**Hand-over note: four-rotor crop-spraying drone with folding arms**

The customer is a specialist maker of spraying equipment that sells through farm dealers. Its growers have wet, steep or small fields where a tractor does damage. They want a battery drone that two people can lift off a pickup, fill and fly.

**What it must do**
- Carry 16 litres (16 kg) of spray and deliver at least 7 L/min over a swath of at least 4 m.
- Weigh no more than 25 kg with its battery and an empty tank.
- Run on 14-cell, 51.8 V, 18 Ah packs of about 6 kg, which the dealers' chargers suit. The pack maker will adapt the case.
- Hover with a full tank on 4,900 W, pump off, for at least 8 minutes, with a fifth of the charge left.
- Give at least 1.75 times its loaded weight in thrust, for gusts.
- Keep its trim as the tank empties.

**Handling**
- Fold by hand, without tools and with its blades on, to 1,100 x 800 mm and 650 mm high.
- Change batteries in the field without tools.
- Survive a hard landing on one side of its landing gear at three times the loaded weight, and stand on ridges 80 mm high.
- Let dealers replace arms, rotors and legs with hand tools.

**Surroundings**
Rain, dust, mud, fertiliser and crop chemicals, 0 to 40 °C. Electronics are to be sealed to IP65.

**Business**
1,500 a year. It is a middle-priced machine: cost matters, but a dealer's name hangs on every breakdown.

The maker has a general machine shop, an assembly hall and a paint line. It buys from the usual moulders, foundries, sheet-metal and tube shops, composite, rubber and electronics suppliers, and can have tools made.

The designer's answer:

## What 38 kg in the air asks for

I budget 22 kg with the battery, so it takes off at 38 kg. That is 373 N, or 93 N per rotor in hover. The structure is designed for 210 N upward at each hub. The landing case is 3 x 373 N on one skid, or 560 N per leg.

## Rotor size against 4,900 W

| Rotor | Loaded hover | Verdict |
|---|---|---|
| 34 inch | 4.9 x 1,016 / 864 = about 5.8 kW | over the limit |
| 40 inch | about 4.9 kW | chosen |

For the 40 inch rotor, swept 1,014 mm across, ideal power is 93 N x 6.9 m/s = 640 W. With a rotor efficiency of 0.7 and 0.75 for motor and controller, four take about 4.9 kW. This is an estimate with no margin.

The rotors stand 1,194 mm apart across and 1,017 mm fore and aft. In plan, the front and rear blade circles therefore miss each other by only 3 mm, but the rear rotors turn 56 mm higher.

## Four long arms in a small footprint

Each arm is 565 mm from hinge to rotor and the hinge pins are 264 mm apart, so the folded arms must pass each other.

| Way to pass | Folded width with blades | Verdict |
|---|---|---|
| Side by side at one height | 695 + 2 x 55 = about 805 mm | over 800 mm |
| One above the other | about 695 mm | chosen |

The frame slopes 10° nose down, and the rear arms lie 56 mm above the front ones. Folded tubes have 16 mm between them; the ribbed lock sleeves, about 55 mm across, have only 1 mm.

## Tank amidships, battery behind

With the tank in the battery's place, 183 mm behind the centre, a full load would put 16 x 9.81 x 0.183 = 29 N·m on the trim. Each rear motor would need 14 N more, or 15%. So the tank drops into a well between the four hinges. The battery slides into a holder behind it, board and avionics fill the nose, and the pump hangs under it.

## Frame: moulded tub or carbon plates

Plates need no large mould, but they need separate boxes, seats and brackets. At 1,500 a year I choose one moulded tub with hinge seats, bosses and cable channels. A 3.1 mm spar in each corner takes arm bending to the well, and a 6 mm wall behind the well carries the rear arms' lift across. Bonded covers close the side beams to boxes.

## Arm, hinge and lock

- **Tube:** carbon, 40 x 37 mm. Where it leaves the hinge shell, 210 N x 513 mm = 108 N·m, and 108,000 / 1,683 mm³ = 64 MPa.
- **Root:** 210 N x 572 mm = 120 N·m at the frame. Two pairs of M5 screws 32.6 mm apart take about 1.8 kN per screw.
- **Lock:** the root carries half an M48 x 2 thread and a cheek on the tube the other half. A sleeve screws over both, and its inner cone squeezes them onto the tube. A lever latch would be quicker, but it would clamp at one spot and wear loose.
- **Pin:** 6 mm, in flanged bushes. It guides the folding arm; the lock carries the flight load.

## Drives

| Axis | Needed | Available |
|---|---|---|
| Rotor, hover | 914 W / 209 rad/s = 4.4 N·m | 4.5 N·m rated |
| Rotor, full thrust | 9 N·m gives about 190 N | 9 N·m peak; structure 210 N |
| Spray disc, 4 L/min at 14,000 rpm | 0.067 kg/s x 57 m/s x 0.039 m = 0.15 N·m | 0.17 N·m rated |
| Arms, locks, atomizer swings | by hand | stops, clips, friction washers |

The rotors are driven directly, each on two 6901 bearings. Their speeds, about 2,000 rpm in hover and 3,000 at full thrust, are estimates still to be tested. Hover takes about 98% of the rated torque, so the motor maker must confirm that rating at 40 °C, or a stronger motor is needed.

## Spraying

One 8 L/min diaphragm pump feeds two spinning discs under the rear rotors, about 1 m apart, where the downwash spreads the droplets. Each disc hangs on a tube that swings 100° aside for folding.

## Pieces, materials and processes

| Pieces | Material | Process | What it asks of the shape |
|---|---|---|---|
| Frame, channel covers, battery holder, leg sockets | PA6-GF30 | injection moulding | draft, hollow bosses |
| Hood, tail cover | ASA | injection moulding | parting on the rim |
| Hinge roots, arm plugs, tees, atomizer housings | A380 | die casting | stock where surfaces are machined |
| Lock sleeves | PA6-GF30 | moulding, then turning | stock inside |
| Motor mounts, atomizer hangers | 6063-T6, 6061-T6 | extrusion, machining | one constant section |
| Rotor hubs and caps | 6061-T6 | milling | two set-ups from flat bar |
| Tank | HDPE | rotational moulding | even wall, rounded corners |
| Skids, crossbar | 6061-T6 tube | bending as T4, then ageing to T6; sawing | one bend radius |
| Tray, radar bracket, tank keepers | 5052-H32 | laser cutting; the bracket is bent once | flat blanks |
| Arm clips, cable-way liners | TPU | injection moulding | springy sections |

Bought: motors, controllers, blades, carbon tubes, battery, pump, valves, radars, camera, avionics, battery label, transport straps and fasteners.

## Leads and hoses through a folding joint

Motor leads run inside the tubes, with four loose turns beyond each hinge for the fold. Rear leads and spray hoses pass through the side beams. Soft liners cover the edges at the hinge roots. Heading comes from two satellite aerials 480 mm apart, because the battery leads would disturb a compass.

## Assembly and service

1. Inserts, nut bars, hinge roots, clips, battery holder and pump go onto the frame.
2. The landing gear is bolted on as one unit.
3. The arms are hinged on, then the sleeves, atomizers, motors and rotors.
4. Board, channel covers, avionics tray, hood and tail cover follow, the last with the battery label on it.
5. Tank, keepers and battery go in last.

The pump comes off from below. The two legs of a skid spread, so it can't be drawn out of fixed sockets. It comes off with them: its tee is unscrewed from the crossbar, and four socket bolts are taken out from above once hood, avionics tray and tail cover are off.

## Check against the brief

| Target | Verdict |
|---|---|
| 16 L | to be tested; I estimate little more than 16 L to the brim |
| 7 L/min | to be tested through the hoses; pump rated 8 |
| 4 m swath | to be tested |
| 25 kg | met: 22 kg budgeted, and I estimate the pieces at about 22.5 kg, or 11 kg each for two people lifting |
| 14-cell packs | met: 51.8 V, 18 Ah, 6.0 kg |
| 4,900 W | missed by my estimate: half a kilogram over budget adds 2%, and thinner air at 40 °C another 4%, which makes about 5.2 kW; would the buyer take that? If not, 44 inch rotors, 5.2 x 1,016 / 1,118 = 4.7 kW before their extra weight, are to be tested on a stand; they need stronger motors and arms 45 mm longer, at 42° instead of 39°, which fold to 980 + 2 x 45 = 1,070 mm; at 39° they would fold to 980 + 2 x 81 = 1,142 mm, over the limit, and at 45° the rear blades would hit the battery lead |
| 8 minutes | to be tested; 0.8 x 18 Ah x 51.8 V / 4,900 W = 9.1 min, or 8.6 min at 5.2 kW |
| 1.75 times weight | to be tested; 4 x 190 / 373 = 2.0 |
| Trim | met in steady hover, with the tank midway between the rotors, from 122 mm ahead of the centre to 124 mm behind it at the rim; it has no baffles, so sloshing is to be tested |
| Folded 1,100 x 800 x 650 mm | met: about 980 x 695 x 600 mm |
| Folding and battery change without tools | met: lock sleeves, arm clips, battery catch and plug are all worked by hand |
| Hard landing | to be tested; skid bends about 137 MPa |
| 80 mm ridges | met: 93 mm under the skids' arches and 90 mm under the hose elbow below the tank; legs 20 mm shorter would leave the elbow only 70 mm |
| IP65 | to be tested for the nose bay; beams and tail are drained, not sealed |
| Farm chemicals, 0 to 40 °C | not shown; solvent-based sprays can swell the EPDM seals and craze the PC lenses and ASA covers, so soak tests at 40 °C must confirm these materials or they must change |
| Hand-tool repair | met, but slow: a skid's front bolts lie under the avionics tray, and new leads for a rear arm must be threaded through a closed beam |
| Middle price | not costed; pieces, tools and assembly must be priced for 1,500 a year before release |

Trade-offs and open points:
- A failed motor brings the aircraft down. With a full tank, the 2 x 190 = 380 N of one opposite pair barely carries 378 N and leaves nothing to steer with, so the manual must keep everyone clear of the flight path, at a distance set by speed and height. The buyer must say whether that will do or more rotors are wanted.
- Arms must be folded one side at a time, rear arm first. With both rear arms forward, the front ones open and the battery out, it tips on its nose. The battery must therefore stay in while arms are moved, and a label beside it on the tail cover says so. Whether a label is guard enough is also a question for the buyer.
- A rear clip holds about 120 N. Motor, controller and blades alone pull 1.34 kg x 9.81 x 565 / 75 = 99 N per g sideways, so two 25 mm webbing straps with cam buckles, each 1.2 m long, are packed with each aircraft for rough roads. One goes round the rear arms over the nose, the other round the front arms behind the tail, both 460 mm from the hinges, where the same pull is only 1.34 kg x 9.81 x 565 / 460 = 16 N per g.
- The lock must be proved at 119 N·m, with the nylon both dry and wet; it mustn't fail below 1.5 x 190 N x 0.565 m = 161 N·m. The longer arms for 44 inch rotors would raise both by 8%.

The model that follows has neither the 44 inch rotors nor the straps, which come in the box. The manual, the tests above, the motor maker's confirmation, the pricing and the buyer's answers still hold up its release.

design.py (build123d, millimetres) builds the pieces and their assembly, and ends with product, the parts list, where each made piece names the folder of its shop programs. Its other words: bodies: what moves as one, the first standing still; joins: how the copies of a body hold; joints: a tree, each at 0 in the pose drawn; stops: copies that meet at the end of a range; cables: drawn only; order: each copy with the way it comes from, and how far; show: about six seconds of the product at work; limbs: a latch, tab or flap that bends as part of its piece; carries: the load of its use; yearly: how many are made in a year; spec: the ratings, loads, sizes and flows of such a product; drives: what moves each axis; tools: tool points with their payload; balances: it walks, flies, swims or balances. Part 1 of 5:

FILE: design.py
"""Four-rotor crop sprayer with a 16 litre tank and folding arms. Nose toward -y, the aircraft's left toward +x."""

import functools
from math import acos, atan2, cos, degrees, hypot, radians, sin, tan

from build123d import *


DRAFT = 1
FAR = 600  # reach of cutting bodies
CLEAR = {3: 3.4, 4: 4.5, 5: 5.5, 6: 6.6}  # ISO 273 clearance holes
INSERT_HOLE, INSERT_DEEP = {3: 4, 4: 5}, 7  # for heat-set inserts
TAPPING_PILOT = 2.3  # for 2.9 thread-forming screws

# Frame: a tub whose rim slopes nose down
SLOPE = 10
RISE = tan(radians(SLOPE))
RIM_Z, TAIL_RIM_Z = 410, 442
FRAME_TOP = TAIL_RIM_Z + 8  # clear of the highest boss
WALL = 3
SEAT_WALL, WELL_WALL = 4.5, 4.2  # behind the hinge roots and round the tank
EAVE = 2.5
ROOM_R, ROOT_R = 1.5, 1  # in the tub's inside corners, and at the roots of eaves, spars and ribs
BEAM_X, BEAM_H, BEAM_WEB_X = 170, 55, 152
LATTICE_Y, LATTICE_BAYS, LATTICE_RIB, LATTICE_R = 114, 6, 2, 0.6
BEAK, BROW, CHEEK = (56, -341, 323), (91, -306), (135, -255)
WAIST_X, WAIST_Y = 131, 150
EAR_ROOT, EAR_TIP = (133, 191), (178, 138)
HIP, TAIL_END = (136, 256), (86, 306)
CHIN_LEAN, SIDE_LEAN = 17, 2.5
NOSE_LAND_Z, TAIL_LAND_Z = 303, 368
CHIN = (-326, 272)
NOSE_FLOOR = [(-360, CHIN[1] - 34 * RISE), (-252, CHIN[1] + 74 * RISE), (-243, NOSE_LAND_Z), (-150, NOSE_LAND_Z), (-126, 326), (-110, 341)]
BEAM_FLOOR = [(-200, 323), (-125, 323), (-117, RIM_Z - BEAM_H - 117 * RISE), (136, RIM_Z - BEAM_H + 136 * RISE), (200, RIM_Z - BEAM_H + 136 * RISE)]
TAIL_FLOOR = [(110, 392), (136, TAIL_LAND_Z), (266, TAIL_LAND_Z), (320, 441)]
WELL_X, WELL_FRONT, WELL_REAR = 94, -125, 125
BAY_X, BAY_FRONT, BAY_REAR = 76, 131, 235.5  # the wall between well and bay carries the rear arms' lift across the aircraft
BAY_WALL, BAY_DRAFT = 2.6, 0.55  # the bay narrows toward the battery holder's mouth
GUIDE_Y, GUIDE_W, GUIDE_LIP, TANK_PLAY = (-80, 60), 4, (70, 3), 0.5  # ribs and a front lip locate the tank in its well
BOSS_D, BOSS_CORE_D, BOSS_SOLID, PILOT_BOSS_D = {3: 8.5, 4: 10}, {3: 4.4, 4: 5.8}, 10, 5.8
BOSS_TAPER = [(0, 0), (25, 0.35), (50, 0.65), (130, 1.55)]  # depth and gain in radius: the tall bosses' draft eases toward the floor
BOSS_CORE_DRAFT = 0.7
PLINTH_CORE_D, PLINTH_WALL, PLINTH_LEDGE = {3: 11, 4: 12}, 2.4, 0.1  # the tallest bosses stand on hollow plinths, so that their core pins are stepped
PLINTHS = [(30, 115), (30, 140), (44, 180), (30, 180), (52, 90), (35, 15)]  # length of the pin's thin end, and the bearing in which the plinth is set off
BLIND_BOSS = (9, 9)  # diameter and height, round the inserts that go in from below
RIB_T, TIE_L, FLOOR_RIBS = 2.2, 12, [(-146, 336), (270, 425)]  # y and top
BULKHEAD_Y, BULKHEAD_WINDOW_Z, BULKHEAD_WINDOWS = -252, 346, [(-56, 25), (0, 16), (56, 25)]  # x and diameter
LEG_RIBS, LEG_PAD_D, LEG_PAD_T = [(201, 379), (229, 400), (244, 410)], 18, 5.5  # y and top; they tie the rear legs' floor to bay and flank
SEAT_DRAFT = 0.6
SPAR_Y, SPAR_T, SPAR_L = -18, 3.1, 66  # carries each arm's bending from its seat to the well's corner
SPAR_WINDOW_X, SPAR_WINDOW_D, WINDOW_TILT = -45, (25, 25, 22, 12), 12  # for the leads
LINER_WALL, WINDOW_LINER_L = 1.2, (8, 8, 24)  # keep the power leads off the drilled edges
FRAME_DRAINS, FRAME_DRAIN_D = [(120, -139, 310), (106, 160, TAIL_LAND_Z - 3)], 4
HATCH_Y, HATCH_W, HATCH_L = -285, 72, 40
HATCH_SCREWS = [(x, y) for x in (-45, 45) for y in (-17, 17)]
HOSE_PORT = (114, -80)
SERVICE_PORT, SERVICE_PORT_D, GROMMET_BORE = (68, 16), 18, 14  # beside the hatch; the plugs of pump and radars pass through
KEEPER_Y, KEEPER_Z, KEEPER_SCREWS = -55, 343, (106, 122)
KEEPER_TIP, KEEPER_W, KEEPER_T = 85.5, 20, 3.04

# Covers
COVER_WALL, SEAM, GASKET_T, SKIRT_LEAN, COVER_EDGE = 2.5, 2, 3, 3, 3
HOOD_ROWS = [  # y, then (x, z) from the centre ridge over the shoulder crease down the flank
    (-350, (0, 344), (24, 344), (55, 342), (86, 338), (110, 331), (135, 324), (195, 305)),
    (-305, (0, 388), (24, 387), (55, 383), (86, 376), (112, 366), (135, 357), (195, 335)),
    (-250, (0, 432), (24, 429), (55, 422), (94, 412), (113, 396), (135, 382), (195, 356)),
    (-195, (0, 465), (22, 461), (50, 453), (86, 450), (108, 420), (135, 399), (195, 371)),
    (-145, (0, 486), (20, 481), (46, 475), (76, 477), (103, 441), (135, 417), (195, 387)),
    (-115, (0, 494), (20, 488), (44, 483), (71, 488), (102, 449), (135, 425), (195, 393))]
HOOD_SCREWS = [(55, -320, 344), (119, -252, 370), (124, -149, 390)]  # x, y, height of the seat
TAIL_TOP_Z, TAIL_CREASE, TAIL_EAR_Z, TAIL_END_Z = 476, (108, 252), 450, 460
NOTCH_CORNER, PLUG_RECESS, PLUG_RECESS_Z = 6, (60, 39), 453
TAIL_SCREWS = [(153, 149, 443), (103, 247, 446), (62, 286, 446)]
CHANNEL_SCREWS = [(143, -90), (143, 90)]
CHANNEL_SEAT, CHANNEL_LIP, CHANNEL_LIP_T, BOND_GAP = 10, 8, 2.2, 0.2  # under the rim
CUP_D, CUP_BORE, CUP_FLOOR = 9.6, 6.2, 2.5
CUP_HOLE = 3.8  # takes up the scatter of moulded screw places 300 mm apart
COVER_R = 1.2  # in the inside corners of the covers and the battery holder
GATE_RELIEF = (14, 1, 4)  # length, depth and height of a notch in the well's wall for each channel cover's gate vestige

# Arms: X along the arm from the hinge pin's station, Y toward the pin
ARM_ANGLE, ARM_LENGTH, FRONT_ARM_Z, REAR_ARM_Z = 39, 565, 351, 407
PIN_X, PIN_Y, PIN_OFFSET = 175, 132, 27
FOLD = 90 + ARM_ANGLE
TUBE_D, TUBE_BORE, TUBE_START, TUBE_PAST = 40, 37, 11.5, 28.5
ROOT_BACK, ROOT_FACE, ROOT_FAR, ROOT_NEAR, ROOT_HALF = -7, 2, -32.5, 20, 22.5
ROOT_SCREWS = [(y, z) for y in (-26.5, 14.2) for z in (-16.3, 16.3)]
WAY_D, WAY_COLLAR, WAY_LINER_BACK = 25, (28, 1.5), -17  # cable way through the root, and its liner
NUT_BAR, SPIGOT_D, SPIGOT_SEAT = (5, 12, 46), 8.5, 1.5  # its spigots pass through the frame's seat and bottom in the root
SPIGOT_PLAY, NUT_BAR_EDGE = (0.1, 0.6), 0.5
KNUCKLE_R, KNUCKLE_HALF, BARREL_HALF, LUG_IN = 6.5, 22.3, 11.5, 12.6
PIVOT_D, PIVOT_L, PIVOT_EDGE, PIVOT_SCREW_Z, PIVOT_GROOVE = 6, 45, 0.5, 17.5, (4.6, 2.5)
DOG_POINT = (2, 0.9)  # ISO 4028 M3
BUSH_D, BUSH_L, BUSH_FLANGE, BUSH_WALL = 8, 8, 12, 1  # ISO 3547 flanged bush in an H7 bore
LOCK_D, LOCK_PITCH = 48, 2  # ISO 261 M48 x 2
CRADLE_BORE, CRADLE_THREAD_END, CRADLE_END, CRADLE_TIP_D = 40.06, 46, 52, 43
CHEEK_BORE, CHEEK_EDGE = 40.1, 0.5
CHEEK_PIN, CHEEK_PIN_Y, CHEEK_PIN_BORES = (4, 8), 14.4, (3.97, 4.02)  # a dowel, tight in the plug, times the cheek's thread to the root's
ROOT_COLLAR, COLLAR_D, THREAD_START, STOCK = 11.5, 49.6, 15, 0.3  # STOCK: left on castings for the lathe
SLEEVE_START, SLEEVE_END, SLEEVE_D, SLEEVE_NOSE_D, SLEEVE_BORE, SLEEVE_RIBS = 12, 65, 53.4, 46, 40.3, 30
SLEEVE_THREAD_END, SLEEVE_RELIEF_D, SLEEVE_TRAVEL = 39, 48.4, 102
SLEEVE_RING_X, SLEEVE_GROOVE, SLEEVE_CORD = 58.5, (43.3, 2.65), 2
PLUG_FACE, PLUG_END, PLUG_D, PLUG_BORE, PLUG_FLARE = 2.5, 62, 36.9, 29, 2
PLUG_SCREWS = (22, 37, 52)  # pins through the carbon, set in the plug's epoxy
CLIP_Y = (-25, 57)
CLIP_W, CLIP_RIM, CLIP_MOUTH, CLIP_BASE, CLIP_SCREW_Y, CLIP_SCREW_Z = 14, 7, 34, 5, 12, 10
CLIP_TIP, CLIP_FLARE, CLIP_HEEL, CLIP_DRAFT = 22, 5.5, 34, 0.6

# Propulsion unit: origin on the arm's axis under the rotor
MOUNT_HALF, MOUNT_D, MOUNT_TOP, MOUNT_FLANGE, MOUNT_W = 42, 45, 23, 3, 58
SLIT, EAR_OUT, EAR_BOTTOM, FOOT_OUT, FOOT_T = 2, 6.5, -35, 12, 2
EAR_SPAN, FOOT_SPAN, EAR_ROOT_Z = (-36, 28), (-28, 24), -21.5
CLAMP_SCREWS, CLAMP_SCREW_Z = (-22, -3, 16), -27
FLUTE_X, FLUTE_W, FLUTE_H, FLUTE_FLOOR = (-23, 19), 5.5, 15, 21
MOUNT_PIN_X, LENS_SCREW_X = (-9, 5), 36
ESC_SCREWS = [(x, y) for x in (-34, 34) for y in (-25.5, 25.5)]
FOOT_NOTCH_X, FOOT_NOTCH_W, FOOT_NOTCH_Y = (-14, 10), 4.763, 11
LEAD_X, LEAD_HOLE, TUBE_LEAD_HOLE = -24, 24, 26
HOSE_NOTCH_X, HOSE_NOTCH_W = 34, 9.525  # the spray hose and the disc motor's lead turn down and back here
ESC_SPAN, ESC_TOP, GUARD_END, GUARD_TOP = (-84, 45), 44, -57, 54
MOTOR_SCREWS = [(x, y) for x in (-14, 14) for y in (-14, 14)]
BELL_D, BELL_BOTTOM, BELL_TOP, BELL_WAIST_D, BELL_SEAM_D, BELL_POCKETS = 104, 50, 81, 103, 94, 12
FLUX_BORE, FLUX_TOP, BELL_SPIGOT = 99.4, BELL_TOP - 5, (1.5, 3)  # a steel ring on the bell's spigot carries the magnets and closes their flux
STATOR_D, STATOR_H, STATOR_Z, STATOR_SLOTS, MAGNETS = 96, 16, 56, 36, 42
SHAFT_D, BEARING_D, BEARING_W, BEARING_Z = 12, 24, 6, (49, 69)  # bearing 6901
HUB_T, HUB_WAIST, HUB_END_R, BLADE_OFFSET = 8, 19, 13, 35
HUB_SCREWS = [(x, y) for x in (-8, 8) for y in (-13, 13)]
POST_X, POST_D, HUB_CAP_T, HUB_CAP_STEP, HUB_CAP_EDGE = 12, 8, 8, 1.5, 1
HUB_CAP_BOSS_R, HUB_CAP_SCALLOPS = 11.5, [(0, 21, 13), (24.5, 17.5, 7)]  # x, y and radius
BLADE_ROOT_D, BLADE_ROOT_T, BLADE_WASHER_T, BLADE_BOLT = 30, 14, 1, 5
BLADE_PIN_D, BLADE_PIN_FITS, BLADE_PIN_FLANGE = 12, (0.03, -0.04), (15, 1.5)  # pressed in the hub, free in blade and cap
BLADE_PIN_SEAT, BLADE_PIN_THREAD, WASHER_SQUEEZE = 2.5, 15, 0.02
BLADE_Z = BELL_TOP + HUB_T + BLADE_WASHER_T + BLADE_ROOT_T / 2
HUB_CAP_Z = 2 * BLADE_Z - BELL_TOP - HUB_T
BLADE_ROWS = [  # distance from the bolt, leading edge, its height, chord, thickness, pitch
    (8, 12, 0, 24, 11, 0), (38, 14, 2, 29, 9, 9), (72, 21, 5, 52, 8, 21), (110, 27, 6, 79, 8, 22), (165, 29, 6, 77, 7.5, 17),
    (250, 27, 5, 66, 6, 12), (350, 23, 3, 53, 4.5, 9), (430, 18, 1, 38, 3.2, 7), (472, 12, 0, 23, 2, 6)]
BLADE_STATIONS, BLADE_HEADING = 20, (49, -49, -49, 49)
LENS_D, LENS_L, LENS_WALL, LENS_SPIGOT, LENS_PLAY, LENS_PRISMS = 44, 14, 2.5, 12, 0.2, 12
LENS_R = 0.4  # in its inside corners; behind the shoulder it clears the mount's edge
LENS_BORE, LENS_PAD_X, LENS_PAD_W = 36, 13.5, 5  # with ribs for its screws

# Atomizer: origin on the rear arm's axis, Y toward the drop tube
ATOMIZER_X, HANGER_W, HANGER_PAD, HANGER_PAD_T = -62, 36, 26, 11
DROP_W, DROP_WALL, DROP_Y, DROP_TOP, DROP_BOTTOM = 22.225, 1.5, 38, 6, -155  # 7/8 inch square tube
SWING_Z, SWING, STOP_PIN_D, STOP_PIN_L, STOP_PIN_BORE = -12, 100, 5, 16, 4.97
SWING_SLEEVE_D, DISC_SPRING, DISC_SPRING_FITTED = 8, (16, 8.2, 0.6), 0.8  # DIN 2093 B 16, 1.05 high when free: 320 N on the friction washers
DROP_WINDOW, DROP_WINDOW_W = -122, 14
DROP_INLET_Z, DROP_INLET_L = -47, 24  # for hose and lead, on both sides so that one piece fits either arm
GUSSET_SCREWS, GUSSET_T = (-131, -144), 3.5
CAN_Y, CAN_D, CAN_H, CAN_WALL = 63, 54, 60, 2.5
CAN_GROOVE_Z, CAN_GROOVE_W, CAN_GROOVE_DEEP = 1.5, 2, 0.5  # holds the splash cover
CAN_SCREWS = [(-15, 0), (15, 0), (0, 17)]
DISC_D, DISC_H, DISC_TOP, DISC_TEETH, DISC_SHAFT = 78, 16, -222, 48, 6
VALVE_Y, VALVE_D = 28, 15

# Landing gear: the skid is drawn in its own plane, u along the aircraft and v up
SKID_D, SKID_WALL, SKID_BEND_R = 20.637, 1.5, 46
SKID_X, SKID_LEAN, SKID_TOE, LEG_RAKE = 165, 10, 1.3, 20
FOOT_D, FOOT_BORE, FOOT_L, FOOT_U, FOOT_EDGE, FOOT_DRAFT = 37, 19.5, 77, (-187, 251), 4, 0.35
KNEE, TOE_U, ARCH_U, ARCH_V, HEEL_U = (-288, 72), -256, (-130, -52, 103, 189), 66, 369.4
RUNNER_V = -20.3  # so low that the hose elbow under the tank clears ridges; LIFT then stands the aircraft on the floor
LEG_SHORT = 12  # the tube ends this far from the frame
SOCKET_D, SOCKET_L, SOCKET_BORE, SOCKET_FLANGE, SOCKET_W, SOCKET_TAPER = 26, 48, 21.4, 6, 30, 1.5
SOCKET_R, SKID_CHAMFER = 0.8, 0.8
SOCKET_BOLTS, LEG_BOLTS = (-20, 25), (24, 39)
NUT_TRAP = (14, 2, 2.8)
CROSSBAR_Z, TEE_D, TEE_RUN, TEE_BRANCH, TEE_SEAT, TEE_BORE = 188, 26, 40, 34, 14, 21
SADDLE_X, SADDLE_W, SADDLE_L, BRACKET_DROP = 22, 12, 24, 20
BRACKET_T, BRACKET_R, BRACKET_W, BRACKET_TILT, BRACKET_FRONT, BRACKET_REAR, BRACKET_UP = 1.9, 2, 68, 11, 25, 28, 76
RADAR, RADAR_FLANGE, ALTIMETER = (68, 62, 15), 11, (88, 60, 20)
RADAR_UP, ALTIMETER_Y, ALTIMETER_LUG = 49, -3, 9
RADAR_SCREWS = [(x, v) for x in (-26, 26) for v in (-9, 22)]
ALTIMETER_SCREWS = [(x, y) for x in (-29, 29) for y in (-15, 20)]

# Tank
TANK_WALL, TANK_R = 3, 10
TANK_X, TANK_PANEL_X, TANK_SHOULDER_X, TANK_TOP_X = 88, 91, 166, 84
PANEL_EDGE = 50  # the panels' edges slope so many degrees
TANK_FRONT, TANK_REAR = -122, 124  # the front is square to the frame; this is its place at the rim
TANK_BOTTOM, TANK_STEP_Z, TANK_SHOULDER_Z, TANK_TOP = 138, 256, 455, 519
TANK_GROOVE, PANEL_TOP = (-8, 23), 385
GRIP_X, GRIP_Y, GRIP_Z, GRIP_R, NECK_BLEND, NECK_DROP = 54, -100, 498, 6, 8, 57
LEDGE_H, LEDGE_END = 12, -38
NECK_AT, NECK_TILT, NECK_D, NECK_PITCH = (-80, 9, 559), 12, 106, 3
NECK_RING, NECK_BORE, NECK_OPENING, NECK_SPIGOT = 28, 96, 88, 12  # the threaded ring is spin-welded on
NECK_WAIST, NECK_WAIST_END = 103, 27  # keeps the tether's ring
CAP_D, CAP_RIB_D, CAP_SKIRT, CAP_T, CAP_GASKET_T = 111, 118, 16, 3, 2
CAP_RIBS, CAP_RIB_W, RING_SLOT = 12, 10, (26, 4)
CAP_RELIEF, RELIEF_PLAY, GASKET_RECESS = 6, 0.3, 1.5  # behind the threads of cap and outlet nut
RING_H, STRAP_W, STRAP_T, VENT_D, VENT_HOLE = 10, 14, 1.5, 12, 12.4
OUTLET_AT, OUTLET_D, OUTLET_PITCH, SUMP_Z = (8, -20, 108), 38, 2, 124
OUTLET_BORE, OUTLET_HOLE, OUTLET_FLANGE, OUTLET_THREAD, OUTLET_PILOT = 30, 25, (44, 3.5), 9, 8  # spin-welded on
NUT_D, NUT_H, NUT_FLOOR, NUT_BOSS = 44, 15, 4, 4
G14_D, G14_PITCH = 13.16, 1.337  # ISO 228 G1/4

# Battery
BATTERY, BATTERY_Z = (146, 98, 240), 260
BATTERY_Y = (BAY_FRONT + BAY_REAR) / 2
BATTERY_CORNER, BATTERY_FOOT, BATTERY_LID = 7, 3, 24
HOLDER_PLAY, HOLDER_FLANGE, HOLDER_BAND, HOLDER_CORNER = 0.5, 18, 15, (14, 23)
HOLDER_FUNNEL = (1.6, 6)  # its mouth is wider than the foot of the bay
HOLDER_SLOTS, HOLDER_SLOT_W, HOLDER_SLOT_SPANS, HOLDER_WINDOW = (-36, -17, 2), 9, [(17, 31), (36, 100)], (29, 28, 26, 100)  # the window's y, width, foot and head
CATCH_Y, CATCH_W, CATCH_T, CATCH_SCREWS, CATCH_ROOT_Z = 57.5, 24, 3, [(-7, 95), (7, 95)], 90  # a leaf behind the holder
BARB_Z, BARB_H, BARB_WALL, BARB_REACH, BARB_PLAY, CATCH_TAB = 30, 12, 2.4, 3.2, 0.8, (5, 12)
HOLDER_DRAINS, DRAIN_D = (-30, 30), 20
HOLDER_SCREWS = [(86, 165), (45, 251)]
PLUG_AT, SOCKET_SIZE, SOCKET_Z, SOCKET_TOP = (118, 220), (22, 34), 432, 464
SOCKET_SCREWS = [(-16, -19), (0, 24)]
AERIAL_AT, AERIAL, AERIAL_SCREW_X = (0, 282, 438), (36, 36, 12), 23  # second satellite aerial, under the tail cover
LOOP_R, LOOP_T, LOOP_W, LOOP_TOP = 20, 19, 18, 537
LABEL, LABEL_AT = (20, 90, 0.25), (-95, 185)  # on the flat of the tail cover, beside the battery

# Nose equipment
CAMERA, CAMERA_LIP, CAMERA_DOWN, LAMP_X = (98, 34, 9), (48, 2), 35, 33
CAMERA_SCREW_X, CAMERA_PORT_D = 18, 14
PUMP_AT, PUMP_D, PUMP_SPAN, PORT_X = (-186, 271), 56, (-48, 84), -12
PUMP_SCREWS, PUMP_FOOT_T = [(x, y) for x in (-40, 56) for y in (-32.5, 32.5)], 4  # from below
SUCTION_D, HOSE_D = 12, 8
COLLET_T, COLLET_L = 1.5, 5
BOARD_AT, BOARD, BOARD_CORNER, BOARD_HOLE = (-200, 322), (150, 96, 2), 4, 3.2
BOARD_SCREWS = [(x, y) for x in (-69, 69) for y in (-36, 36)]
BOARD_PLUGS = {
    "battery plus": (-12, 34), "battery minus": (14, 34), "front left motor": (62, -6), "front right motor": (-62, -6), "rear left motor": (62, 18),
    "rear right motor": (-62, 18), "pump": (-48, -27), "atomizers": (-30, -27), "power module": (-12, -27),
    "controller": (-24, -41), "camera": (-2, -41), "radar": (43, -41), "altimeter": (57, -41)}
TERMINAL_H, TERMINAL_PINS, TERMINAL_PITCH, TERMINAL_HOLE = 11, 6, 2.54, 1.475  # press-fit M8 terminals, 320 A
TRAY_LIFT, TRAY_T, PAD_T = 55, 1.9, 3
# The tray is the lid of a box of nose floor, flanks, bulkhead and well wall, which carries the frame's twist
TRAY_OUTLINE = [(110, -60), (110, -42), (128, -42), (128, 28), (82, 28), (82, 70.3)]  # its left half
DECK_SCREWS = [(28, -55), (100, -55), (118, -12), (118, 20), (74, 60), (25, 60)]  # left half


# ---------------------------------------------------------------- shared shapes

def rim(y):
    return min(RIM_Z + y * RISE, TAIL_RIM_Z)


def on_rim(x, y):
    return (x, y, rim(y))


def both(points):
    """Left and right."""
    return [(side * p[0], *p[1:]) for p in points for side in (1, -1)]


def rod(start, way, d, length, draft=0):
    """A round bar or hole; with draft it narrows on its way."""
    plane = Plane(start, z_dir=way)
    return Solid.make_cone(d / 2, d / 2 - length * tan(radians(draft)), length, plane) if draft else Solid.make_cylinder(d / 2, length, plane)


def block(x0, x1, y0, y1, z0, z1):
    return Solid.make_box(x1 - x0, y1 - y0, z1 - z0, Plane((x0, y0, z0)))


def turned(profile, plane=Plane.XY):
    """The (radius, height) profile revolved about the plane's normal."""
    face = Face(Wire.make_polygon([(r, 0, z) for r, z in profile]))
    return Solid.revolve(face, 360, Axis.Z).moved(plane.location)


def facet(a, b, c):
    """The plane through three corners, counter-clockwise seen from outside."""
    return Plane(a, z_dir=(Vector(b) - Vector(a)).cross(Vector(c) - Vector(a)))


def leaning(a, b, lean):
    """A wall through a and b, outside on the right, that leans in by so many degrees going down."""
    along = (Vector(b) - Vector(a)).normalized()
    out = along.cross(Vector(0, 0, 1)).normalized()
    return Plane(a, z_dir=out * cos(radians(lean)) - out.cross(along) * sin(radians(lean)))


def faceted(planes, inset=0):
    """What lies inside these planes and their mirror images, drawn in by inset."""
    solid = block(-FAR, FAR, -FAR, FAR, 0, FAR)
    for plane in planes:
        point, out = plane.origin - plane.z_dir * inset, plane.z_dir
        for side in (1, -1) if abs(out.X) > 1e-6 else (1,):
            solid = solid.split(Plane((side * point.X, point.Y, point.Z), z_dir=(side * out.X, out.Y, out.Z)), keep=Keep.BOTTOM)
    return solid


def beside(line, to_z, inset=0):
    """All between a (y, z) line, set in by inset, and the height to_z, right across the aircraft."""
    points = [Vector(-FAR, y, z) for y, z in line]
    normals = [Vector(1, 0, 0).cross(b - a).normalized() for a, b in zip(points, points[1:])]
    points = [p + (m + n) * (inset / (1 + m.dot(n))) for p, m, n in zip(points, normals[:1] + normals, normals + normals[-1:])]
    return Solid.extrude(Face(Wire.make_polygon([*points, (-FAR, points[-1].Y, to_z), (-FAR, points[0].Y, to_z)])), (2 * FAR, 0, 0))


def sharp_corners(part, inside=True, least=50):
    """{edge: the normals of its two faces} where these fold by more than so many degrees, into an inside corner or over an outside one."""
    sides, found = {}, {}
    for face in part.faces():
        for edge in face.edges():
            sides.setdefault(edge, []).append(face)
    for edge, pair in sides.items():
        m, n = (face.normal_at(edge @ 0.5) for face in (pair[0], pair[-1]))
        if m.get_angle(n) > least and (m.cross(n).dot(edge % 0.5) < 0) == inside:
            found[edge] = (m, n)
    return found


def under_rim(lift=0):
    beak = (BEAK[2] - rim(BROW[1])) / (BEAK[1] - BROW[1])
    line = [(-FAR, BEAK[2] - 10 * beak), (BEAK[1] - 10, BEAK[2] - 10 * beak), (BROW[1], rim(BROW[1])), ((TAIL_RIM_Z - RIM_Z) / RISE, TAIL_RIM_Z), (FAR, TAIL_RIM_Z)]
    return beside([(y, z + lift) for y, z in line], 0)


# ---------------------------------------------------------------- where things stand

CORNERS = [(1, -1), (-1, -1), (1, 1), (-1, 1)]  # side and end: front left, front right, rear left, rear right
CORNER_NAMES = ["front left", "front right", "rear left", "rear right"]


def arm_plane(side, end, upright):
    along = Vector(side * cos(radians(ARM_ANGLE)), end * sin(radians(ARM_ANGLE)), 0)
    to_pin = Vector(side * sin(radians(ARM_ANGLE)), -end * cos(radians(ARM_ANGLE)), 0)
    pin = Vector(side * PIN_X, end * PIN_Y, FRONT_ARM_Z if end < 0 else REAR_ARM_Z)
    return Plane(pin - to_pin * PIN_OFFSET, x_dir=along, z_dir=(0, 0, 1) if upright else along.cross(to_pin))


def facing(at, way):
    """The place of a screw, nut or washer whose top looks that way."""
    return Plane(at, z_dir=way).location


def spot(place, x=0, y=0, z=0):
    return (place * Pos(x, y, z)).position


def heading(place, x, y, z):
    return spot(place, x, y, z) - place.position


HINGES = [arm_plane(*corner, False).location for corner in CORNERS]
ARMS = [arm_plane(*corner, True).location for corner in CORNERS]
MOTORS = [arm * Pos(ARM_LENGTH, 0, 0) for arm in ARMS]
ROTORS = [Pos(motor.position) * Rot(0, 0, angle) for motor, angle in zip(MOTORS, BLADE_HEADING)]
BLADES = [rotor * Rot(0, 0, angle) * Pos(BLADE_OFFSET, 0, BLADE_Z) for rotor in ROTORS for angle in (0, 180)]
ATOMIZERS = [MOTORS[2] * Pos(ATOMIZER_X, 0, 0), MOTORS[3] * Pos(ATOMIZER_X, 0, 0) * Rot(0, 0, 180)]
CANS = [place * Pos(0, CAN_Y, DROP_BOTTOM) for place in ATOMIZERS]
CLIPS = [Plane((side * (PIN_X + PIN_OFFSET), CLIP_Y[end > 0], REAR_ARM_Z if end > 0 else FRONT_ARM_Z), x_dir=(side, 0, 0), z_dir=(0, 0, -end)).location for side,
         end in CORNERS]
CLIP_BACK = BEAM_X - PIN_X - PIN_OFFSET
STOP_PIN_X = (DROP_W + STOP_PIN_D) / 2
STOP_PIN_Z = SWING_Z - STOP_PIN_X * tan(radians(SWING / 2))
NECK = Pos(NECK_AT) * Rot(0, -NECK_TILT, 0)
OUTLET = Pos(OUTLET_AT)
HATCH = Pos(0, HATCH_Y, CHIN[1] + (HATCH_Y - CHIN[0]) * RISE) * Rot(SLOPE, 0, 0)
PORTS = [*(HATCH * Pos(x, y, 0) for x, y in both([SERVICE_PORT])), *(Pos(x, y, rim(y) - BEAM_H) * Rot(SLOPE, 0, 0) for x, y in both([HOSE_PORT]))]
CAMERA_PLACE = Pos(0, *BEAK[1:]) * Rot(90 + CHIN_LEAN, 0, 0) * Pos(0, -CAMERA_DOWN, 0)
PUMP = Pos(0, *PUMP_AT)
HOLDER_PLACE = Pos(0, BATTERY_Y, BATTERY_Z)
BOARD_PLACE = Pos(0, *BOARD_AT)
TRAY_PLACE = BOARD_PLACE * Pos(0, 0, BOARD[2] + TRAY_LIFT)
CHANNEL_SEATS = [(x, y, rim(y) - CHANNEL_SEAT) for x, y in CHANNEL_SCREWS]
KEEPERS = [Pos(0, KEEPER_Y, KEEPER_Z) * Rot(0, 0, angle) for angle in (0, 180)]

SKIDS = [Pos(side * SKID_X, 0, FOOT_D / 2) * Rot(0, 0, -side * SKID_TOE) * Rot(0, -side * SKID_LEAN, 0) for side in (1, -1)]


def on_leg(end, z):
    """(u, v) of the front or rear leg's axis at the height z."""
    u, v = KNEE if end < 0 else (HEEL_U, RUNNER_V)
    up = (z - FOOT_D / 2) / cos(radians(SKID_LEAN))
    return (u - end * (up - v) * tan(radians(LEG_RAKE)), up)


def leg_place(side, end):
    """Where a leg's axis meets the frame: Z up, the leg leaning away toward +X."""
    skid = SKIDS[side < 0]
    down = heading(skid, 0, end * sin(radians(LEG_RAKE)), -cos(radians(LEG_RAKE)))
    return Pos(spot(skid, 0, *on_leg(end, NOSE_LAND_Z if end < 0 else TAIL_LAND_Z))) * Rot(0, 0, degrees(atan2(down.Y, down.X)))


LEGS = [leg_place(*corner) for corner in CORNERS]
LEG_SPLAY = degrees(acos(cos(radians(LEG_RAKE)) * cos(radians(SKID_LEAN))))
LEG_AXIS = Rot(0, -LEG_SPLAY, 0)
LEG_UP = [heading(LEGS[k] * LEG_AXIS, 0, 0, 1) for k in (0, 1)]
CROSSBAR_END = spot(SKIDS[0], 0, *on_leg(-1, CROSSBAR_Z))
TEE_SKEW = 90 - LEG_UP[0].get_angle(Vector(-1, 0, 0))
TEES = [Plane((side * CROSSBAR_END.X, CROSSBAR_END.Y, CROSSBAR_Z), x_dir=(-side, 0, 0), z_dir=Vector(-side, 0, 0).cross(up)).location for side,
        up in zip((1, -1), LEG_UP)]
CROSSBAR = Pos(0, CROSSBAR_END.Y, CROSSBAR_Z)
TEE_PIN_X = (0, TEE_BRANCH - 8)  # cross screws through the leg and the crossbar
BRACKET = CROSSBAR * Pos(0, 0, -BRACKET_DROP - BRACKET_T)
BRACKET_FACE = BRACKET * Pos(0, -BRACKET_FRONT, BRACKET_T + BRACKET_R) * Rot(90 - BRACKET_TILT, 0, 0) * Pos(0, 0, BRACKET_T + BRACKET_R)
RADAR_PLACE = BRACKET_FACE * Pos(0, RADAR_UP, 0)


# ---------------------------------------------------------------- frame and covers

def nose_walls(lean, chin):
    cheeks = [facet(BEAK, on_rim(*CHEEK), on_rim(*BROW))] if lean > 0 else [leaning(BEAK, on_rim(*BROW), lean), leaning(on_rim(*BROW), on_rim(*CHEEK), lean)]
    return [leaning((-BEAK[0], *BEAK[1:]), BEAK, chin), *cheeks, leaning(on_rim(*CHEEK), on_rim(WAIST_X, -WAIST_Y), lean)]


def tail_walls(lean):
    corners = [(WAIST_X, WAIST_Y, TAIL_RIM_Z), on_rim(*HIP), on_rim(*TAIL_END), on_rim(-TAIL_END[0], TAIL_END[1])]
    return [leaning(a, b, lean) for a, b in zip(corners, corners[1:])]


def ear_walls(end, lean):
    corners = [on_rim(EAR_ROOT[0], end * EAR_ROOT[1]), on_rim(EAR_TIP[0], end * EAR_TIP[1]), on_rim(EAR_TIP[0], end * WELL_REAR)][::-end]
    return [*(leaning(a, b, lean) for a, b in zip(corners, corners[1:])), Plane((0, end * (EAR_ROOT[1] + 12), 0), z_dir=(0, end, 0))]


def well(x, front, rear, grow=0, draft=DRAFT):
    """An opening through the frame, widening downward."""
    corners = [on_rim(-x, front), on_rim(x, front), on_rim(x, rear), on_rim(-x, rear)]
    return faceted([leaning(a, b, -draft) for a, b in zip(corners, corners[1:])], -grow)


def round_cornered(opening):
    return opening.fillet(ROOM_R, opening.edges().filter_by(lambda edge: abs((edge % 0).Z) > 0.9))


def tank_well():
    return round_cornered(well(WELL_X, WELL_FRONT, WELL_REAR))


def battery_bay():
    return round_cornered(well(BAY_X, BAY_FRONT, BAY_REAR, draft=-BAY_DRAFT))


def frame_tubs(inset=0):
    """Beams, nose and tail from outside, or with inset the rooms in them, before the rim is cut."""
    seats = [Plane(ARMS[k] * Pos(ROOT_BACK - (SEAT_WALL - WALL) * bool(inset), 0, 0) * Rot(0, 90 + SEAT_DRAFT * bool(inset), 0)) for k in (0, 2)]
    flank = leaning(on_rim(BEAM_X, -WAIST_Y), on_rim(BEAM_X, WAIST_Y), DRAFT if inset else 0)
    ends = [leaning(on_rim(end * BEAM_X, end * EAR_ROOT[1]), on_rim(-end * BEAM_X, end * EAR_ROOT[1]), DRAFT) for end in (1, -1)]
    tubs = (([*seats, flank, *ends], BEAM_FLOOR), (nose_walls(SIDE_LEAN, CHIN_LEAN), NOSE_FLOOR), (tail_walls(SIDE_LEAN), TAIL_FLOOR))
    return [(faceted(walls, inset) & beside(floor, FRAME_TOP, inset)).solid() for walls, floor in tubs]


def frame_body(inset=0):
    with BuildPart() as body:
        add(frame_tubs(inset))
    return body.part


@functools.cache
def frame_room(gap=0):
    web = [on_rim(BEAM_WEB_X - gap, y) for y in (end * (LATTICE_Y + WALL - LATTICE_RIB / 2 + gap) for end in (1, -1))]
    beam = [leaning(on_rim(FAR / 2, web[0][1]), web[0], -DRAFT), leaning(*web, -DRAFT), leaning(web[1], on_rim(FAR / 2, web[1][1]), -DRAFT)]
    web_block = block(0, FAR, -FAR, FAR, 0, FAR)
    for plane in beam:
        web_block = web_block.split(plane, keep=Keep.BOTTOM)
    walls = [well(WELL_X, WELL_FRONT, WELL_REAR, WELL_WALL + gap), well(BAY_X, BAY_FRONT, BAY_REAR, BAY_WALL + gap, BAY_DRAFT), web_block, web_block.mirror(Plane.YZ)]
    beams, _, tail = frame_tubs(WALL + gap)
    with BuildPart() as room:
        add(frame_tubs(WALL + gap + ROOM_R)[1].offset_3d(None, ROOM_R, kind=Kind.ARC))
        split(bisect_by=Plane.XZ.offset(WALL - WELL_FRONT))
        add(walls[0], mode=Mode.SUBTRACT)
        for tub in (beams, tail):
            pocket = tub.cut(*walls).solid()
            add(pocket.fillet(ROOM_R, [edge for edge in sharp_corners(pocket, False, 5) if edge.center().Z < FRAME_TOP - 1]))
    return room.part


def lattice():
    """The pockets between the ribs on the left beam's outside; the clips' screws keep their bosses."""
    bay = 2 * LATTICE_Y / LATTICE_BAYS
    high, low = -EAVE + LATTICE_RIB / 2, -BEAM_H + WALL - LATTICE_RIB / 2
    with BuildSketch(Plane.YZ.offset(BEAM_X)) as pockets:
        for k in range(LATTICE_BAYS):
            ends = [-LATTICE_Y + k * bay, -LATTICE_Y + (k + 1) * bay][::1 if k % 2 else -1]
            for edge in (high, low):
                a, b, c, d = [(y, rim(y) + h) for y, h in ((ends[0], edge), (ends[1], edge), (ends[1], (high + low) / 2), (ends[0], (high + low) / 2))]
                for corners in ((a, b, c), (a, c, d)):
                    add(Face(Wire.make_polygon(corners).offset_2d(-LATTICE_RIB / 2, kind=Kind.INTERSECTION)))
    deep = BEAM_X - BEAM_WEB_X - WALL
    knots = [rod((BEAM_X, y, rim(y) + (high + low) / 2), (-1, 0, 0), 2.4, deep, 0.6 * DRAFT) for y in (-bay, bay)]
    cells = [Solid.extrude_taper(face if face.normal_at().X < 0 else -face, (-deep, 0, 0), 0.6 * DRAFT) for face in pockets.sketch.faces()]
    return knots + [cell.fillet(LATTICE_R, cell.edges().filter_by_position(Axis.X, 0, BEAM_X - 1)) for cell in cells]


def spars():
    """One in each corner, along the arm and up to the rim."""
    tops = [Plane(spot(hinge, ROOT_BACK - SPAR_L / 2, SPAR_Y) + Vector(0, 0, 40), x_dir=heading(hinge, 1, 0, 0), z_dir=(0, 0, -1)) for hinge in HINGES]
    return [Solid.extrude_taper(Face.make_rect(SPAR_L, SPAR_T, top), (0, 0, -100), -DRAFT / 2) & under_rim() for top in tops]


def spar_windows():
    """(middle, way of the drill, diameter): the leads cross the front spars, the battery's the rear left one too, the aerial's the rear right."""
    ways = [heading(HINGES[0], 0, 1, 0), heading(HINGES[1], 0, 1, 0), Vector(0, 1, 0), Vector(0, 1, 0)]
    return [(spot(hinge, SPAR_WINDOW_X, SPAR_Y), (way - Vector(0, 0, tan(radians(WINDOW_TILT)))).normalized(), d) for hinge, way, d in zip(HINGES, ways, SPAR_WINDOW_D)]


def cross_rib(y, top, half=FAR):
    faces = [leaning((-way * FAR, y - way * RIB_T / 2, top), (way * FAR, y - way * RIB_T / 2, top), -DRAFT / 2) for way in (1, -1)]
    return faceted([*faces, Plane.XY.offset(top), Plane.YZ.offset(half)])


def ribs():
    """The bulkhead meets the flanks under the rim and rises to the tray between its outer bosses; ties join the others to flank and well."""
    bulkhead = cross_rib(BULKHEAD_Y, TRAY_PLACE.position.Z)
    ways = [*(((x, y), (x / abs(x), 0, 0)) for x, y in both(DECK_SCREWS[2:4])), *((at, (0, 1, 0)) for at in both(DECK_SCREWS[4:]))]
    tops = [Plane(spot(TRAY_PLACE, *at, -BOSS_SOLID) + Vector(way) * (BOSS_CORE_D[4] + TIE_L) / 2, x_dir=way, z_dir=(0, 0, -1)) for at, way in ways]
    ties = [Solid.extrude_taper(Face.make_rect(TIE_L, RIB_T, top), (0, 0, -70), -DRAFT / 2) for top in tops]
    return [*ties, *(cross_rib(*rib) for rib in (*FLOOR_RIBS, *LEG_RIBS)), bulkhead & under_rim(-1).fuse(block(-DECK_SCREWS[1][0], DECK_SCREWS[1][0], -FAR, FAR, 0, FAR))]


def rib_roots(part):
    """A fillet for each straight inside corner, smaller in a narrow one; it runs on into the wall at its end, or out just short of a free edge."""
    solid, roots = part.solid(), []
    for edge, (m, n) in sharp_corners(part, least=35).items():
        way = (edge @ 1 - edge @ 0).normalized()
        if edge.length > 4 * ROOT_R and way.get_angle(edge % 0) < 0.01:
            radius = ROOT_R if m.get_angle(n) < 140 else ROOT_R / 2
            out, centre = (m + n).normalized(), (m + n) * (radius / (1 + m.dot(n)))
            feet = [centre - normal * radius for normal in (m, n)]
            start, end = (tip + on * ROOT_R * (1.5 if solid.is_inside(tip + on * 3 * ROOT_R + out * 0.2) else -0.5) for tip, on in ((edge @ 0, -way), (edge @ 1, way)))
            back = Wire.make_polygon([feet[0], feet[0] - m * 0.3, out * -0.4, feet[1] - n * 0.3, feet[1]], close=False)
            section = Face(Wire([*back.edges(), Edge.make_three_point_arc(feet[1], centre - out * radius, feet[0])]))
            roots.append(Solid.extrude(section.moved(Pos(start)), end - start))
    return roots


def gate_reliefs():
    long, deep, high = GATE_RELIEF
    top = Plane((WELL_X + WELL_WALL, 0, RIM_Z + high), z_dir=(0, 0, -1), x_dir=(1, 0, 0))
    relief = Solid.extrude_taper(Face.make_rect(2 * deep + 0.3, long, top), (0, 0, -2 * high), DRAFT)
    return [relief, relief.mirror(Plane.YZ)]


def tank_guides():
    ribs = [faceted([leaning(on_rim(-way * FAR, y - way * GUIDE_W / 2), on_rim(way * FAR, y - way * GUIDE_W / 2), DRAFT) for way in (1, -1)]) for y in GUIDE_Y]
    lip = block(-GUIDE_LIP[0], GUIDE_LIP[0], WELL_FRONT - 1, TANK_FRONT - TANK_PLAY, rim(WELL_FRONT) - GUIDE_LIP[1], FAR)
    lining = well(WELL_X, WELL_FRONT, WELL_REAR, 1) & beside(BEAM_FLOOR, FAR) & under_rim()
    return [*((lining & rib).cut(well(TANK_PANEL_X + TANK_PLAY, WELL_FRONT - 2, WELL_REAR + 2, draft=BAY_DRAFT)) for rib in ribs), lip & under_rim()]


def clip_seats():
    return [spot(clip, CLIP_BACK, y, CLIP_SCREW_Z) for clip in CLIPS for y in (-CLIP_SCREW_Y, CLIP_SCREW_Y)]


def insert_seats(size):
    """The tops of the frame's bosses that carry an insert."""
    if size == 4:
        return [tuple(spot(TRAY_PLACE, x, y)) for x, y in both(DECK_SCREWS)]
    return [*both(HOOD_SCREWS), *both(TAIL_SCREWS), *both(CHANNEL_SEATS), *(tuple(spot(BOARD_PLACE, x, y)) for x, y in BOARD_SCREWS),
            *((PLUG_AT[0] + x, PLUG_AT[1] + y, SOCKET_Z) for x, y in SOCKET_SCREWS), *both([(AERIAL_SCREW_X, *AERIAL_AT[1:])])]


def under_seats():
    """The mouths of the blind M4 inserts that go in from below, for the pump and the tank's keepers."""
    return [*((x, PUMP_AT[0] + y, NOSE_LAND_Z) for x, y in PUMP_SCREWS), *both([(x, KEEPER_Y, KEEPER_Z) for x in KEEPER_SCREWS])]


def floor_holes():
    """The bolt holes of the legs and the battery holder, and the blind holes for the inserts from below."""
    bolts = [*((spot(leg, x), CLEAR[5]) for leg in LEGS for x in SOCKET_BOLTS), *(((x, y, TAIL_LAND_Z), CLEAR[4]) for x, y in both(HOLDER_SCREWS))]
    return [*(rod(at, (0, 0, 1), d, LEG_PAD_T) for at, d in bolts), *(rod(at, (0, 0, 1), INSERT_HOLE[4], INSERT_DEEP) for at in under_seats())]

def frame_drillings():
    """(mouth, way in, diameter, depth) of the holes that are drilled after moulding."""
    holes = [(spot(hinge, ROOT_BACK, y, z), heading(hinge, -1, 0, 0), SPIGOT_D, SEAT_WALL + 1) for hinge in HINGES for y, z in ROOT_SCREWS]
    holes += [(spot(hinge, ROOT_BACK), heading(hinge, -1, 0, 0), WAY_D, SEAT_WALL + 1) for hinge in HINGES]
    holes += [(spot(CAMERA_PLACE, x), heading(CAMERA_PLACE, 0, 0, -1), d, WALL + 1) for x, d in ((0, CAMERA_PORT_D), *both([(CAMERA_SCREW_X, CLEAR[3])]))]
    holes += [(port.position, heading(port, 0, 0, 1), SERVICE_PORT_D, WALL + 1) for port in PORTS]
    holes += [(middle - way * (d / 2 + 2), way, d, d + 4) for middle, way, d in spar_windows()]
    way = heading(Rot(-WINDOW_TILT, 0, 0), 0, 1, 0)
    holes += [(Vector(x, BULKHEAD_Y, BULKHEAD_WINDOW_Z) - way * 5, way, d, 10) for x, d in BULKHEAD_WINDOWS]
    holes += [(at, (0, 0, 1), FRAME_DRAIN_D, 12) for at in both(FRAME_DRAINS)]
    return holes + [(spot(HATCH, x, y), heading(HATCH, 0, 0, 1), TAPPING_PILOT, 8.5) for x, y in HATCH_SCREWS]


def hatch_opening():
    with BuildPart() as opening:
        with BuildSketch(Plane.XY.offset(CHIN[1] - 5)):
            with Locations((0, HATCH_Y)):
                RectangleRounded(HATCH_W, HATCH_L, 6)
        extrude(amount=30, taper=DRAFT)
    return opening.part


def tall_bosses():
    """(top, screw size); the short bosses on the rear eaves stay solid"""
    return [(top, size) for size in (3, 4) for top in insert_seats(size) if top not in both(TAIL_SCREWS[:1])]


def tall_boss(size):
    return turned([(0, 0), *((BOSS_D[size] / 2 + gain, -deep) for deep, gain in BOSS_TAPER), (0, -BOSS_TAPER[-1][0])])


def pin_steps():
    """{top of a boss: middle of the step in its core pin}, under the hood, beside the battery and along the bulkhead."""
    bosses = [*((top, 3) for top in (*HOOD_SCREWS, TAIL_SCREWS[1])), *((tuple(spot(TRAY_PLACE, x, y)), 4) for x, y in DECK_SCREWS[:2])]
    steps = {}
    for (top, size), (length, bearing) in zip(bosses, PLINTHS):
        aside = (PLINTH_CORE_D[size] - BOSS_CORE_D[size]) / 2 - length * tan(radians(BOSS_CORE_DRAFT)) - PLINTH_LEDGE
        steps.update(zip(both([top]), both([tuple(spot(Pos(top) * Rot(0, 0, bearing), aside, 0, -BOSS_SOLID - length))])))
    return steps


def plinths():
    steps = pin_steps()
    return [rod(Vector(steps[top]) + Vector(0, 0, WALL), (0, 0, -1), PLINTH_CORE_D[size] + 2 * PLINTH_WALL, 70, -BOSS_CORE_DRAFT) for top, size in tall_bosses() if top in steps]


def boss_cores():
    """The bosses are hollowed from below."""
    steps, pins = pin_steps(), []
    for top, size in tall_bosses():
        tip = Vector(top) - Vector(0, 0, BOSS_SOLID)
        pin = rod(tip, (0, 0, -1), BOSS_CORE_D[size], tip.Z - steps[top][2] if top in steps else 110, -BOSS_CORE_DRAFT)
        pins.append(pin.fuse(rod(steps[top], (0, 0, -1), PLINTH_CORE_D[size], 70, -DRAFT / 2)) if top in steps else pin)
    return pins


@functools.cache
def make_frame(drilled=True):
    bosses = [Pos(top) * Rot(0, 0, 180 + ARM_ANGLE if top[0] < 0 else -ARM_ANGLE) * tall_boss(size) for top, size in tall_bosses()]
    bosses += [rod(spot(HATCH, x, y, 5.5) + Vector(0, 0, 6), (0, 0, -1), PILOT_BOSS_D, 30, -DRAFT) for x, y in HATCH_SCREWS]
    bosses += [rod(spot(leg, x, 0, LEG_PAD_T), (0, 0, -1), LEG_PAD_D, LEG_PAD_T, -3 * DRAFT) for leg in LEGS for x in SOCKET_BOLTS]
    radius, high = BLIND_BOSS[0] / 2, BLIND_BOSS[1]
    blind = [turned([(0, 0), (radius - 0.1, 0), (radius, WALL + 1), (radius - 0.1, high), (0, high)], Plane(at)) for at in under_seats()]
    pockets = Compound(lattice()).cut(*(rod(seat, (-1, 0, 0), PILOT_BOSS_D, BEAM_X - BEAM_WEB_X, -0.6 * DRAFT) for seat in clip_seats() if seat.X > 0))
    openings = [tank_well(), battery_bay()]
    with BuildPart() as frame:
        add(frame_body())
        for end, edge in ((-1, WELL_FRONT), (1, WELL_REAR)):  # eaves over the hinge roots
            add((faceted([*ear_walls(end, DRAFT), Plane((0, edge, 0), z_dir=(0, -end, 0))]) - under_rim(-EAVE)))
        add(under_rim(), mode=Mode.INTERSECT)
        fillet(list(sharp_corners(frame.part, least=35)), ROOT_R)
        add(frame_room(), mode=Mode.SUBTRACT)
        inside = frame_body(WALL / 2).cut(openings[0])
        add([inside & web for web in (*ribs(), *spars())])
        add(openings, mode=Mode.SUBTRACT)
        add(tank_guides())
        add(rib_roots(frame.part))
        add(inside & bosses[0].fuse(*bosses[1:], *plinths()))
        add([*blind, *(rod(top, (0, 0, -1), BOSS_D[3] - 0.5, 20, -DRAFT).cut(under_rim(-1)) for top in both(TAIL_SCREWS[:1]))])
        add(boss_cores(), mode=Mode.SUBTRACT)
        add([hatch_opening(), *gate_reliefs()], mode=Mode.SUBTRACT)
        add([*pockets.solids(), *pockets.mirror(Plane.YZ).solids()], mode=Mode.SUBTRACT)
        add([rod(top, (0, 0, -1), INSERT_HOLE[size], INSERT_DEEP) for size in (3, 4) for top in insert_seats(size)], mode=Mode.SUBTRACT)
        add([rod(seat, (-seat.X, 0, 0), TAPPING_PILOT, 14) for seat in clip_seats()], mode=Mode.SUBTRACT)
        add(floor_holes(), mode=Mode.SUBTRACT)
        if drilled:
            add([rod(*hole) for hole in frame_drillings()], mode=Mode.SUBTRACT)
    return frame.part


def make_tank_keeper():
    with BuildPart() as keeper:
        with BuildSketch():
            with Locations((KEEPER_TIP, 0)):
                RectangleRounded(KEEPER_SCREWS[1] + 7 - KEEPER_TIP, KEEPER_W, 3, align=(Align.MIN, Align.CENTER))
            with Locations(*[(x, 0) for x in KEEPER_SCREWS]):
                Circle(CLEAR[4] / 2, mode=Mode.SUBTRACT)
        extrude(amount=-KEEPER_T)
    return keeper.part


def make_window_liner(k):
    return ring(SPAR_WINDOW_D[k] - 2 * LINER_WALL, SPAR_WINDOW_D[k] - 0.1, WINDOW_LINER_L[k])


def hood_crown(wall=0):
    """The hood's curved top, or with wall its underside, as a solid that reaches down past the rim."""
    sections = []
    for k, (y, *points) in enumerate(HOOD_ROWS):
        before, after = HOOD_ROWS[max(k - 1, 0)], HOOD_ROWS[min(k + 1, len(HOOD_ROWS) - 1)]
        across = [abs((b[1] - a[1]) / (b[0] - a[0])) for a, b in zip(points, points[1:])]
        across = [0, *((a + b) / 2 for a, b in zip(across, across[1:])), across[-1]]
        along = [(b[1] - a[1]) / (after[0] - before[0]) for a, b in zip(before[1:], after[1:])]
        left = [Vector(x, y, z - wall * hypot(1, p, q)) for (x, z), p, q in zip(points, across, along)]
        left[3] -= Vector(wall / 2, 0, -wall / 8)
        right = [Vector(-p.X, p.Y, p.Z) for p in left]
        feet = [left[-1], (left[-1].X, y, 280 - wall), (right[-1].X, y, 280 - wall), right[-1]]
        sections.append(Wire([Edge.make_spline(right[:2:-1]), Edge.make_spline(right[3:0:-1] + left[:4]), Edge.make_spline(left[3:]),
                              *(Edge.make_line(a, b) for a, b in zip(feet, feet[1:]))]))
    return Solid.make_loft(sections)


def hood_plan(inset=0):
    back = leaning(on_rim(FAR, WELL_FRONT), on_rim(-FAR, WELL_FRONT), -SLOPE)
    return faceted([*nose_walls(-SKIRT_LEAN, -SKIRT_LEAN), back], inset).fuse(faceted([*ear_walls(-1, -SKIRT_LEAN), back], inset))


def tail_plan(inset=0, roof=()):
    front = leaning(on_rim(-FAR, WELL_REAR + 1), on_rim(FAR, WELL_REAR + 1), -DRAFT)
    x, y = BAY_X + 1, BAY_REAR + 1
    corners = [(-x, 0), (x, 0), (x, y - NOTCH_CORNER), (x - NOTCH_CORNER, y), (0, y)]
    notch = faceted([leaning((*a, rim(WELL_REAR)), (*b, rim(WELL_REAR)), SKIRT_LEAN) for a, b in zip(corners, corners[1:])], -inset)
    return faceted([*tail_walls(-SKIRT_LEAN), front, *roof], inset).fuse(faceted([*ear_walls(1, -SKIRT_LEAN), front, *roof], inset)).cut(notch)


def cups(seats):
    return [rod(seat, (0, 0, 1), CUP_D, 60, -DRAFT / 2) for seat in seats]


def cup_holes(seats):
    return [turned([(0, -1), (CUP_HOLE / 2, -1), (CUP_HOLE / 2, CUP_FLOOR), (CUP_BORE / 2, CUP_FLOOR), (CUP_BORE / 2 + 0.7, 70), (0, 70)], Plane(seat)) for seat in seats]


def brow_edges(cover):
    """Where a cover's top meets its skirt, except toward the tank."""
    top = {edge for face in cover.faces() if face.normal_at().Z > 0.3 for edge in face.edges()}
    skirt = [face for face in cover.faces() if abs(face.normal_at().Z) < 0.3 and abs(face.center().Y) > WELL_REAR + 4]
    return [edge for face in skirt for edge in face.edges() if edge in top and edge.center().Z > rim(edge.center().Y) - 40]


@functools.cache
def make_hood():
    with BuildPart() as hood:
        add(hood_crown())
        add(hood_plan(), mode=Mode.INTERSECT)
        fillet(brow_edges(hood.part), COVER_EDGE)
        add((hood_crown(COVER_WALL) & hood_plan(COVER_WALL)).cut(*cups(both(HOOD_SCREWS))), mode=Mode.SUBTRACT)
        add(under_rim(SEAM).cut(*cups(both(HOOD_SCREWS))), mode=Mode.SUBTRACT)
        fillet(list(sharp_corners(hood.part, least=35)), COVER_R)
        add(cup_holes(both(HOOD_SCREWS)), mode=Mode.SUBTRACT)
    return hood.part


def socket_window():
    with BuildPart() as window:
        with BuildSketch(Plane((*PLUG_AT, PLUG_RECESS_Z - COVER_WALL))):
            RectangleRounded(SOCKET_SIZE[0] + 1, SOCKET_SIZE[1] + 1, 4)
        extrude(amount=40, taper=-DRAFT)
    return window.part


def plug_recess(grow=0):
    """The dip round the battery's socket, open to the flank."""
    with BuildPart() as recess:
        with BuildSketch(Plane((PLUG_AT[0] - SOCKET_SIZE[0] / 2 - 3 - grow, PLUG_AT[1], PLUG_RECESS_Z - grow))):
            RectangleRounded(PLUG_RECESS[0], PLUG_RECESS[1] + 2 * grow, 6 + grow, align=(Align.MIN, Align.CENTER))
        extrude(amount=40, taper=-DRAFT)
    return recess.part


@functools.cache
def make_tail_cover():
    crease = (*TAIL_CREASE, TAIL_TOP_Z)
    roof = [Plane.XY.offset(TAIL_TOP_Z), facet(crease, (crease[0], 0, TAIL_TOP_Z), (EAR_TIP[0], 0, TAIL_EAR_Z)),
            facet(crease, (*TAIL_END, TAIL_END_Z), (0, TAIL_END[1], TAIL_END_Z))]
    with BuildPart() as cover:
        add(tail_plan(0, roof))
        fillet(brow_edges(cover.part), COVER_EDGE)
        add([tail_plan(COVER_WALL, roof).cut(*cups(both(TAIL_SCREWS[::2]))), under_rim(SEAM)], mode=Mode.SUBTRACT)
        fillet(list(sharp_corners(cover.part)), COVER_R)
        add([tail_plan(COVER_WALL / 2, roof) & solid for solid in (*cups(both(TAIL_SCREWS[1:2])), plug_recess(COVER_WALL))])
        add([plug_recess(), *cup_holes(both(TAIL_SCREWS)), socket_window()], mode=Mode.SUBTRACT)
    return cover.part


def rim_gasket(plan):  # foam tape on a cover's edge, squeezed by a third
    with BuildPart() as gasket:
        add(plan(0.2))
        add(under_rim(SEAM), mode=Mode.INTERSECT)
        add([under_rim(SEAM - GASKET_T), plan(GASKET_T + 0.2)], mode=Mode.SUBTRACT)
    return gasket.part


def make_hood_gasket():
    return rim_gasket(hood_plan)


def make_tail_gasket():
    return rim_gasket(tail_plan)


def make_left_channel_cover():
    """Bonded into the beam from spar to spar: it closes the beam to a box and seals the hinge pockets from the nose bay"""
    spar_faces = [leaning(*[on_rim(*tuple(spot(hinge, x, SPAR_Y + SPAR_T / 2 + BOND_GAP + 0.1))[:2]) for x in (-SPAR_L, 0)][::-end], DRAFT)
                  for hinge, end in zip(HINGES[::2], (-1, 1))]
    inner, outer = WELL_X + WELL_WALL + BOND_GAP + CHANNEL_LIP_T, BEAM_WEB_X - BOND_GAP - CHANNEL_LIP_T
    hollow = under_rim(-COVER_WALL)
    for plane in (leaning(on_rim(inner, FAR / 4), on_rim(inner, -FAR / 4), -DRAFT), *(leaning(*lip, -DRAFT) for lip in spar_lips())):
        hollow = hollow.split(plane, keep=Keep.BOTTOM)
    web_lip = faceted([leaning(on_rim(-way * FAR, -way * LATTICE_Y), on_rim(way * FAR, -way * LATTICE_Y), DRAFT) for way in (1, -1)])
    with BuildPart() as cover:
        add(frame_room(BOND_GAP) & (under_rim() - under_rim(-CHANNEL_LIP)))
        for plane in spar_faces:
            split(bisect_by=plane, keep=Keep.BOTTOM)
        fillet([edge for edge in sharp_corners(cover.part, False) if abs((edge % 0).Z) > 0.9 and abs(edge.center().Y) > WELL_REAR - 1], ROOT_R)
        add(hollow.cut(web_lip.split(leaning(on_rim(outer, -FAR / 4), on_rim(outer, FAR / 4), -DRAFT))), mode=Mode.SUBTRACT)
        add([cup & under_rim() for cup in cups(CHANNEL_SEATS)])
        add([*cup_holes(CHANNEL_SEATS), rod(HOOD_SCREWS[2], (0, 0, -1), BOSS_D[3] + 2 * BOND_GAP, 30, -DRAFT)], mode=Mode.SUBTRACT)
    return cover.part


def spar_lips():
    """The inner top edges of the cover's lips along the front and the rear spar."""
    return [[on_rim(*tuple(spot(hinge, x, SPAR_Y + SPAR_T / 2 + BOND_GAP + CHANNEL_LIP_T))[:2]) for x in (-SPAR_L, 0)][::-end] for hinge, end in zip(HINGES[::2], (-1, 1))]


def make_right_channel_cover():
    with BuildPart() as cover:
        add(mirror(make_left_channel_cover(), Plane.YZ, mode=Mode.PRIVATE))
    return cover.part


LOWER_COVER, HATCH_GASKET_T, HATCH_GAP, HATCH_STOP_D = (102, 54, 2), 2, 1.3, 5.4
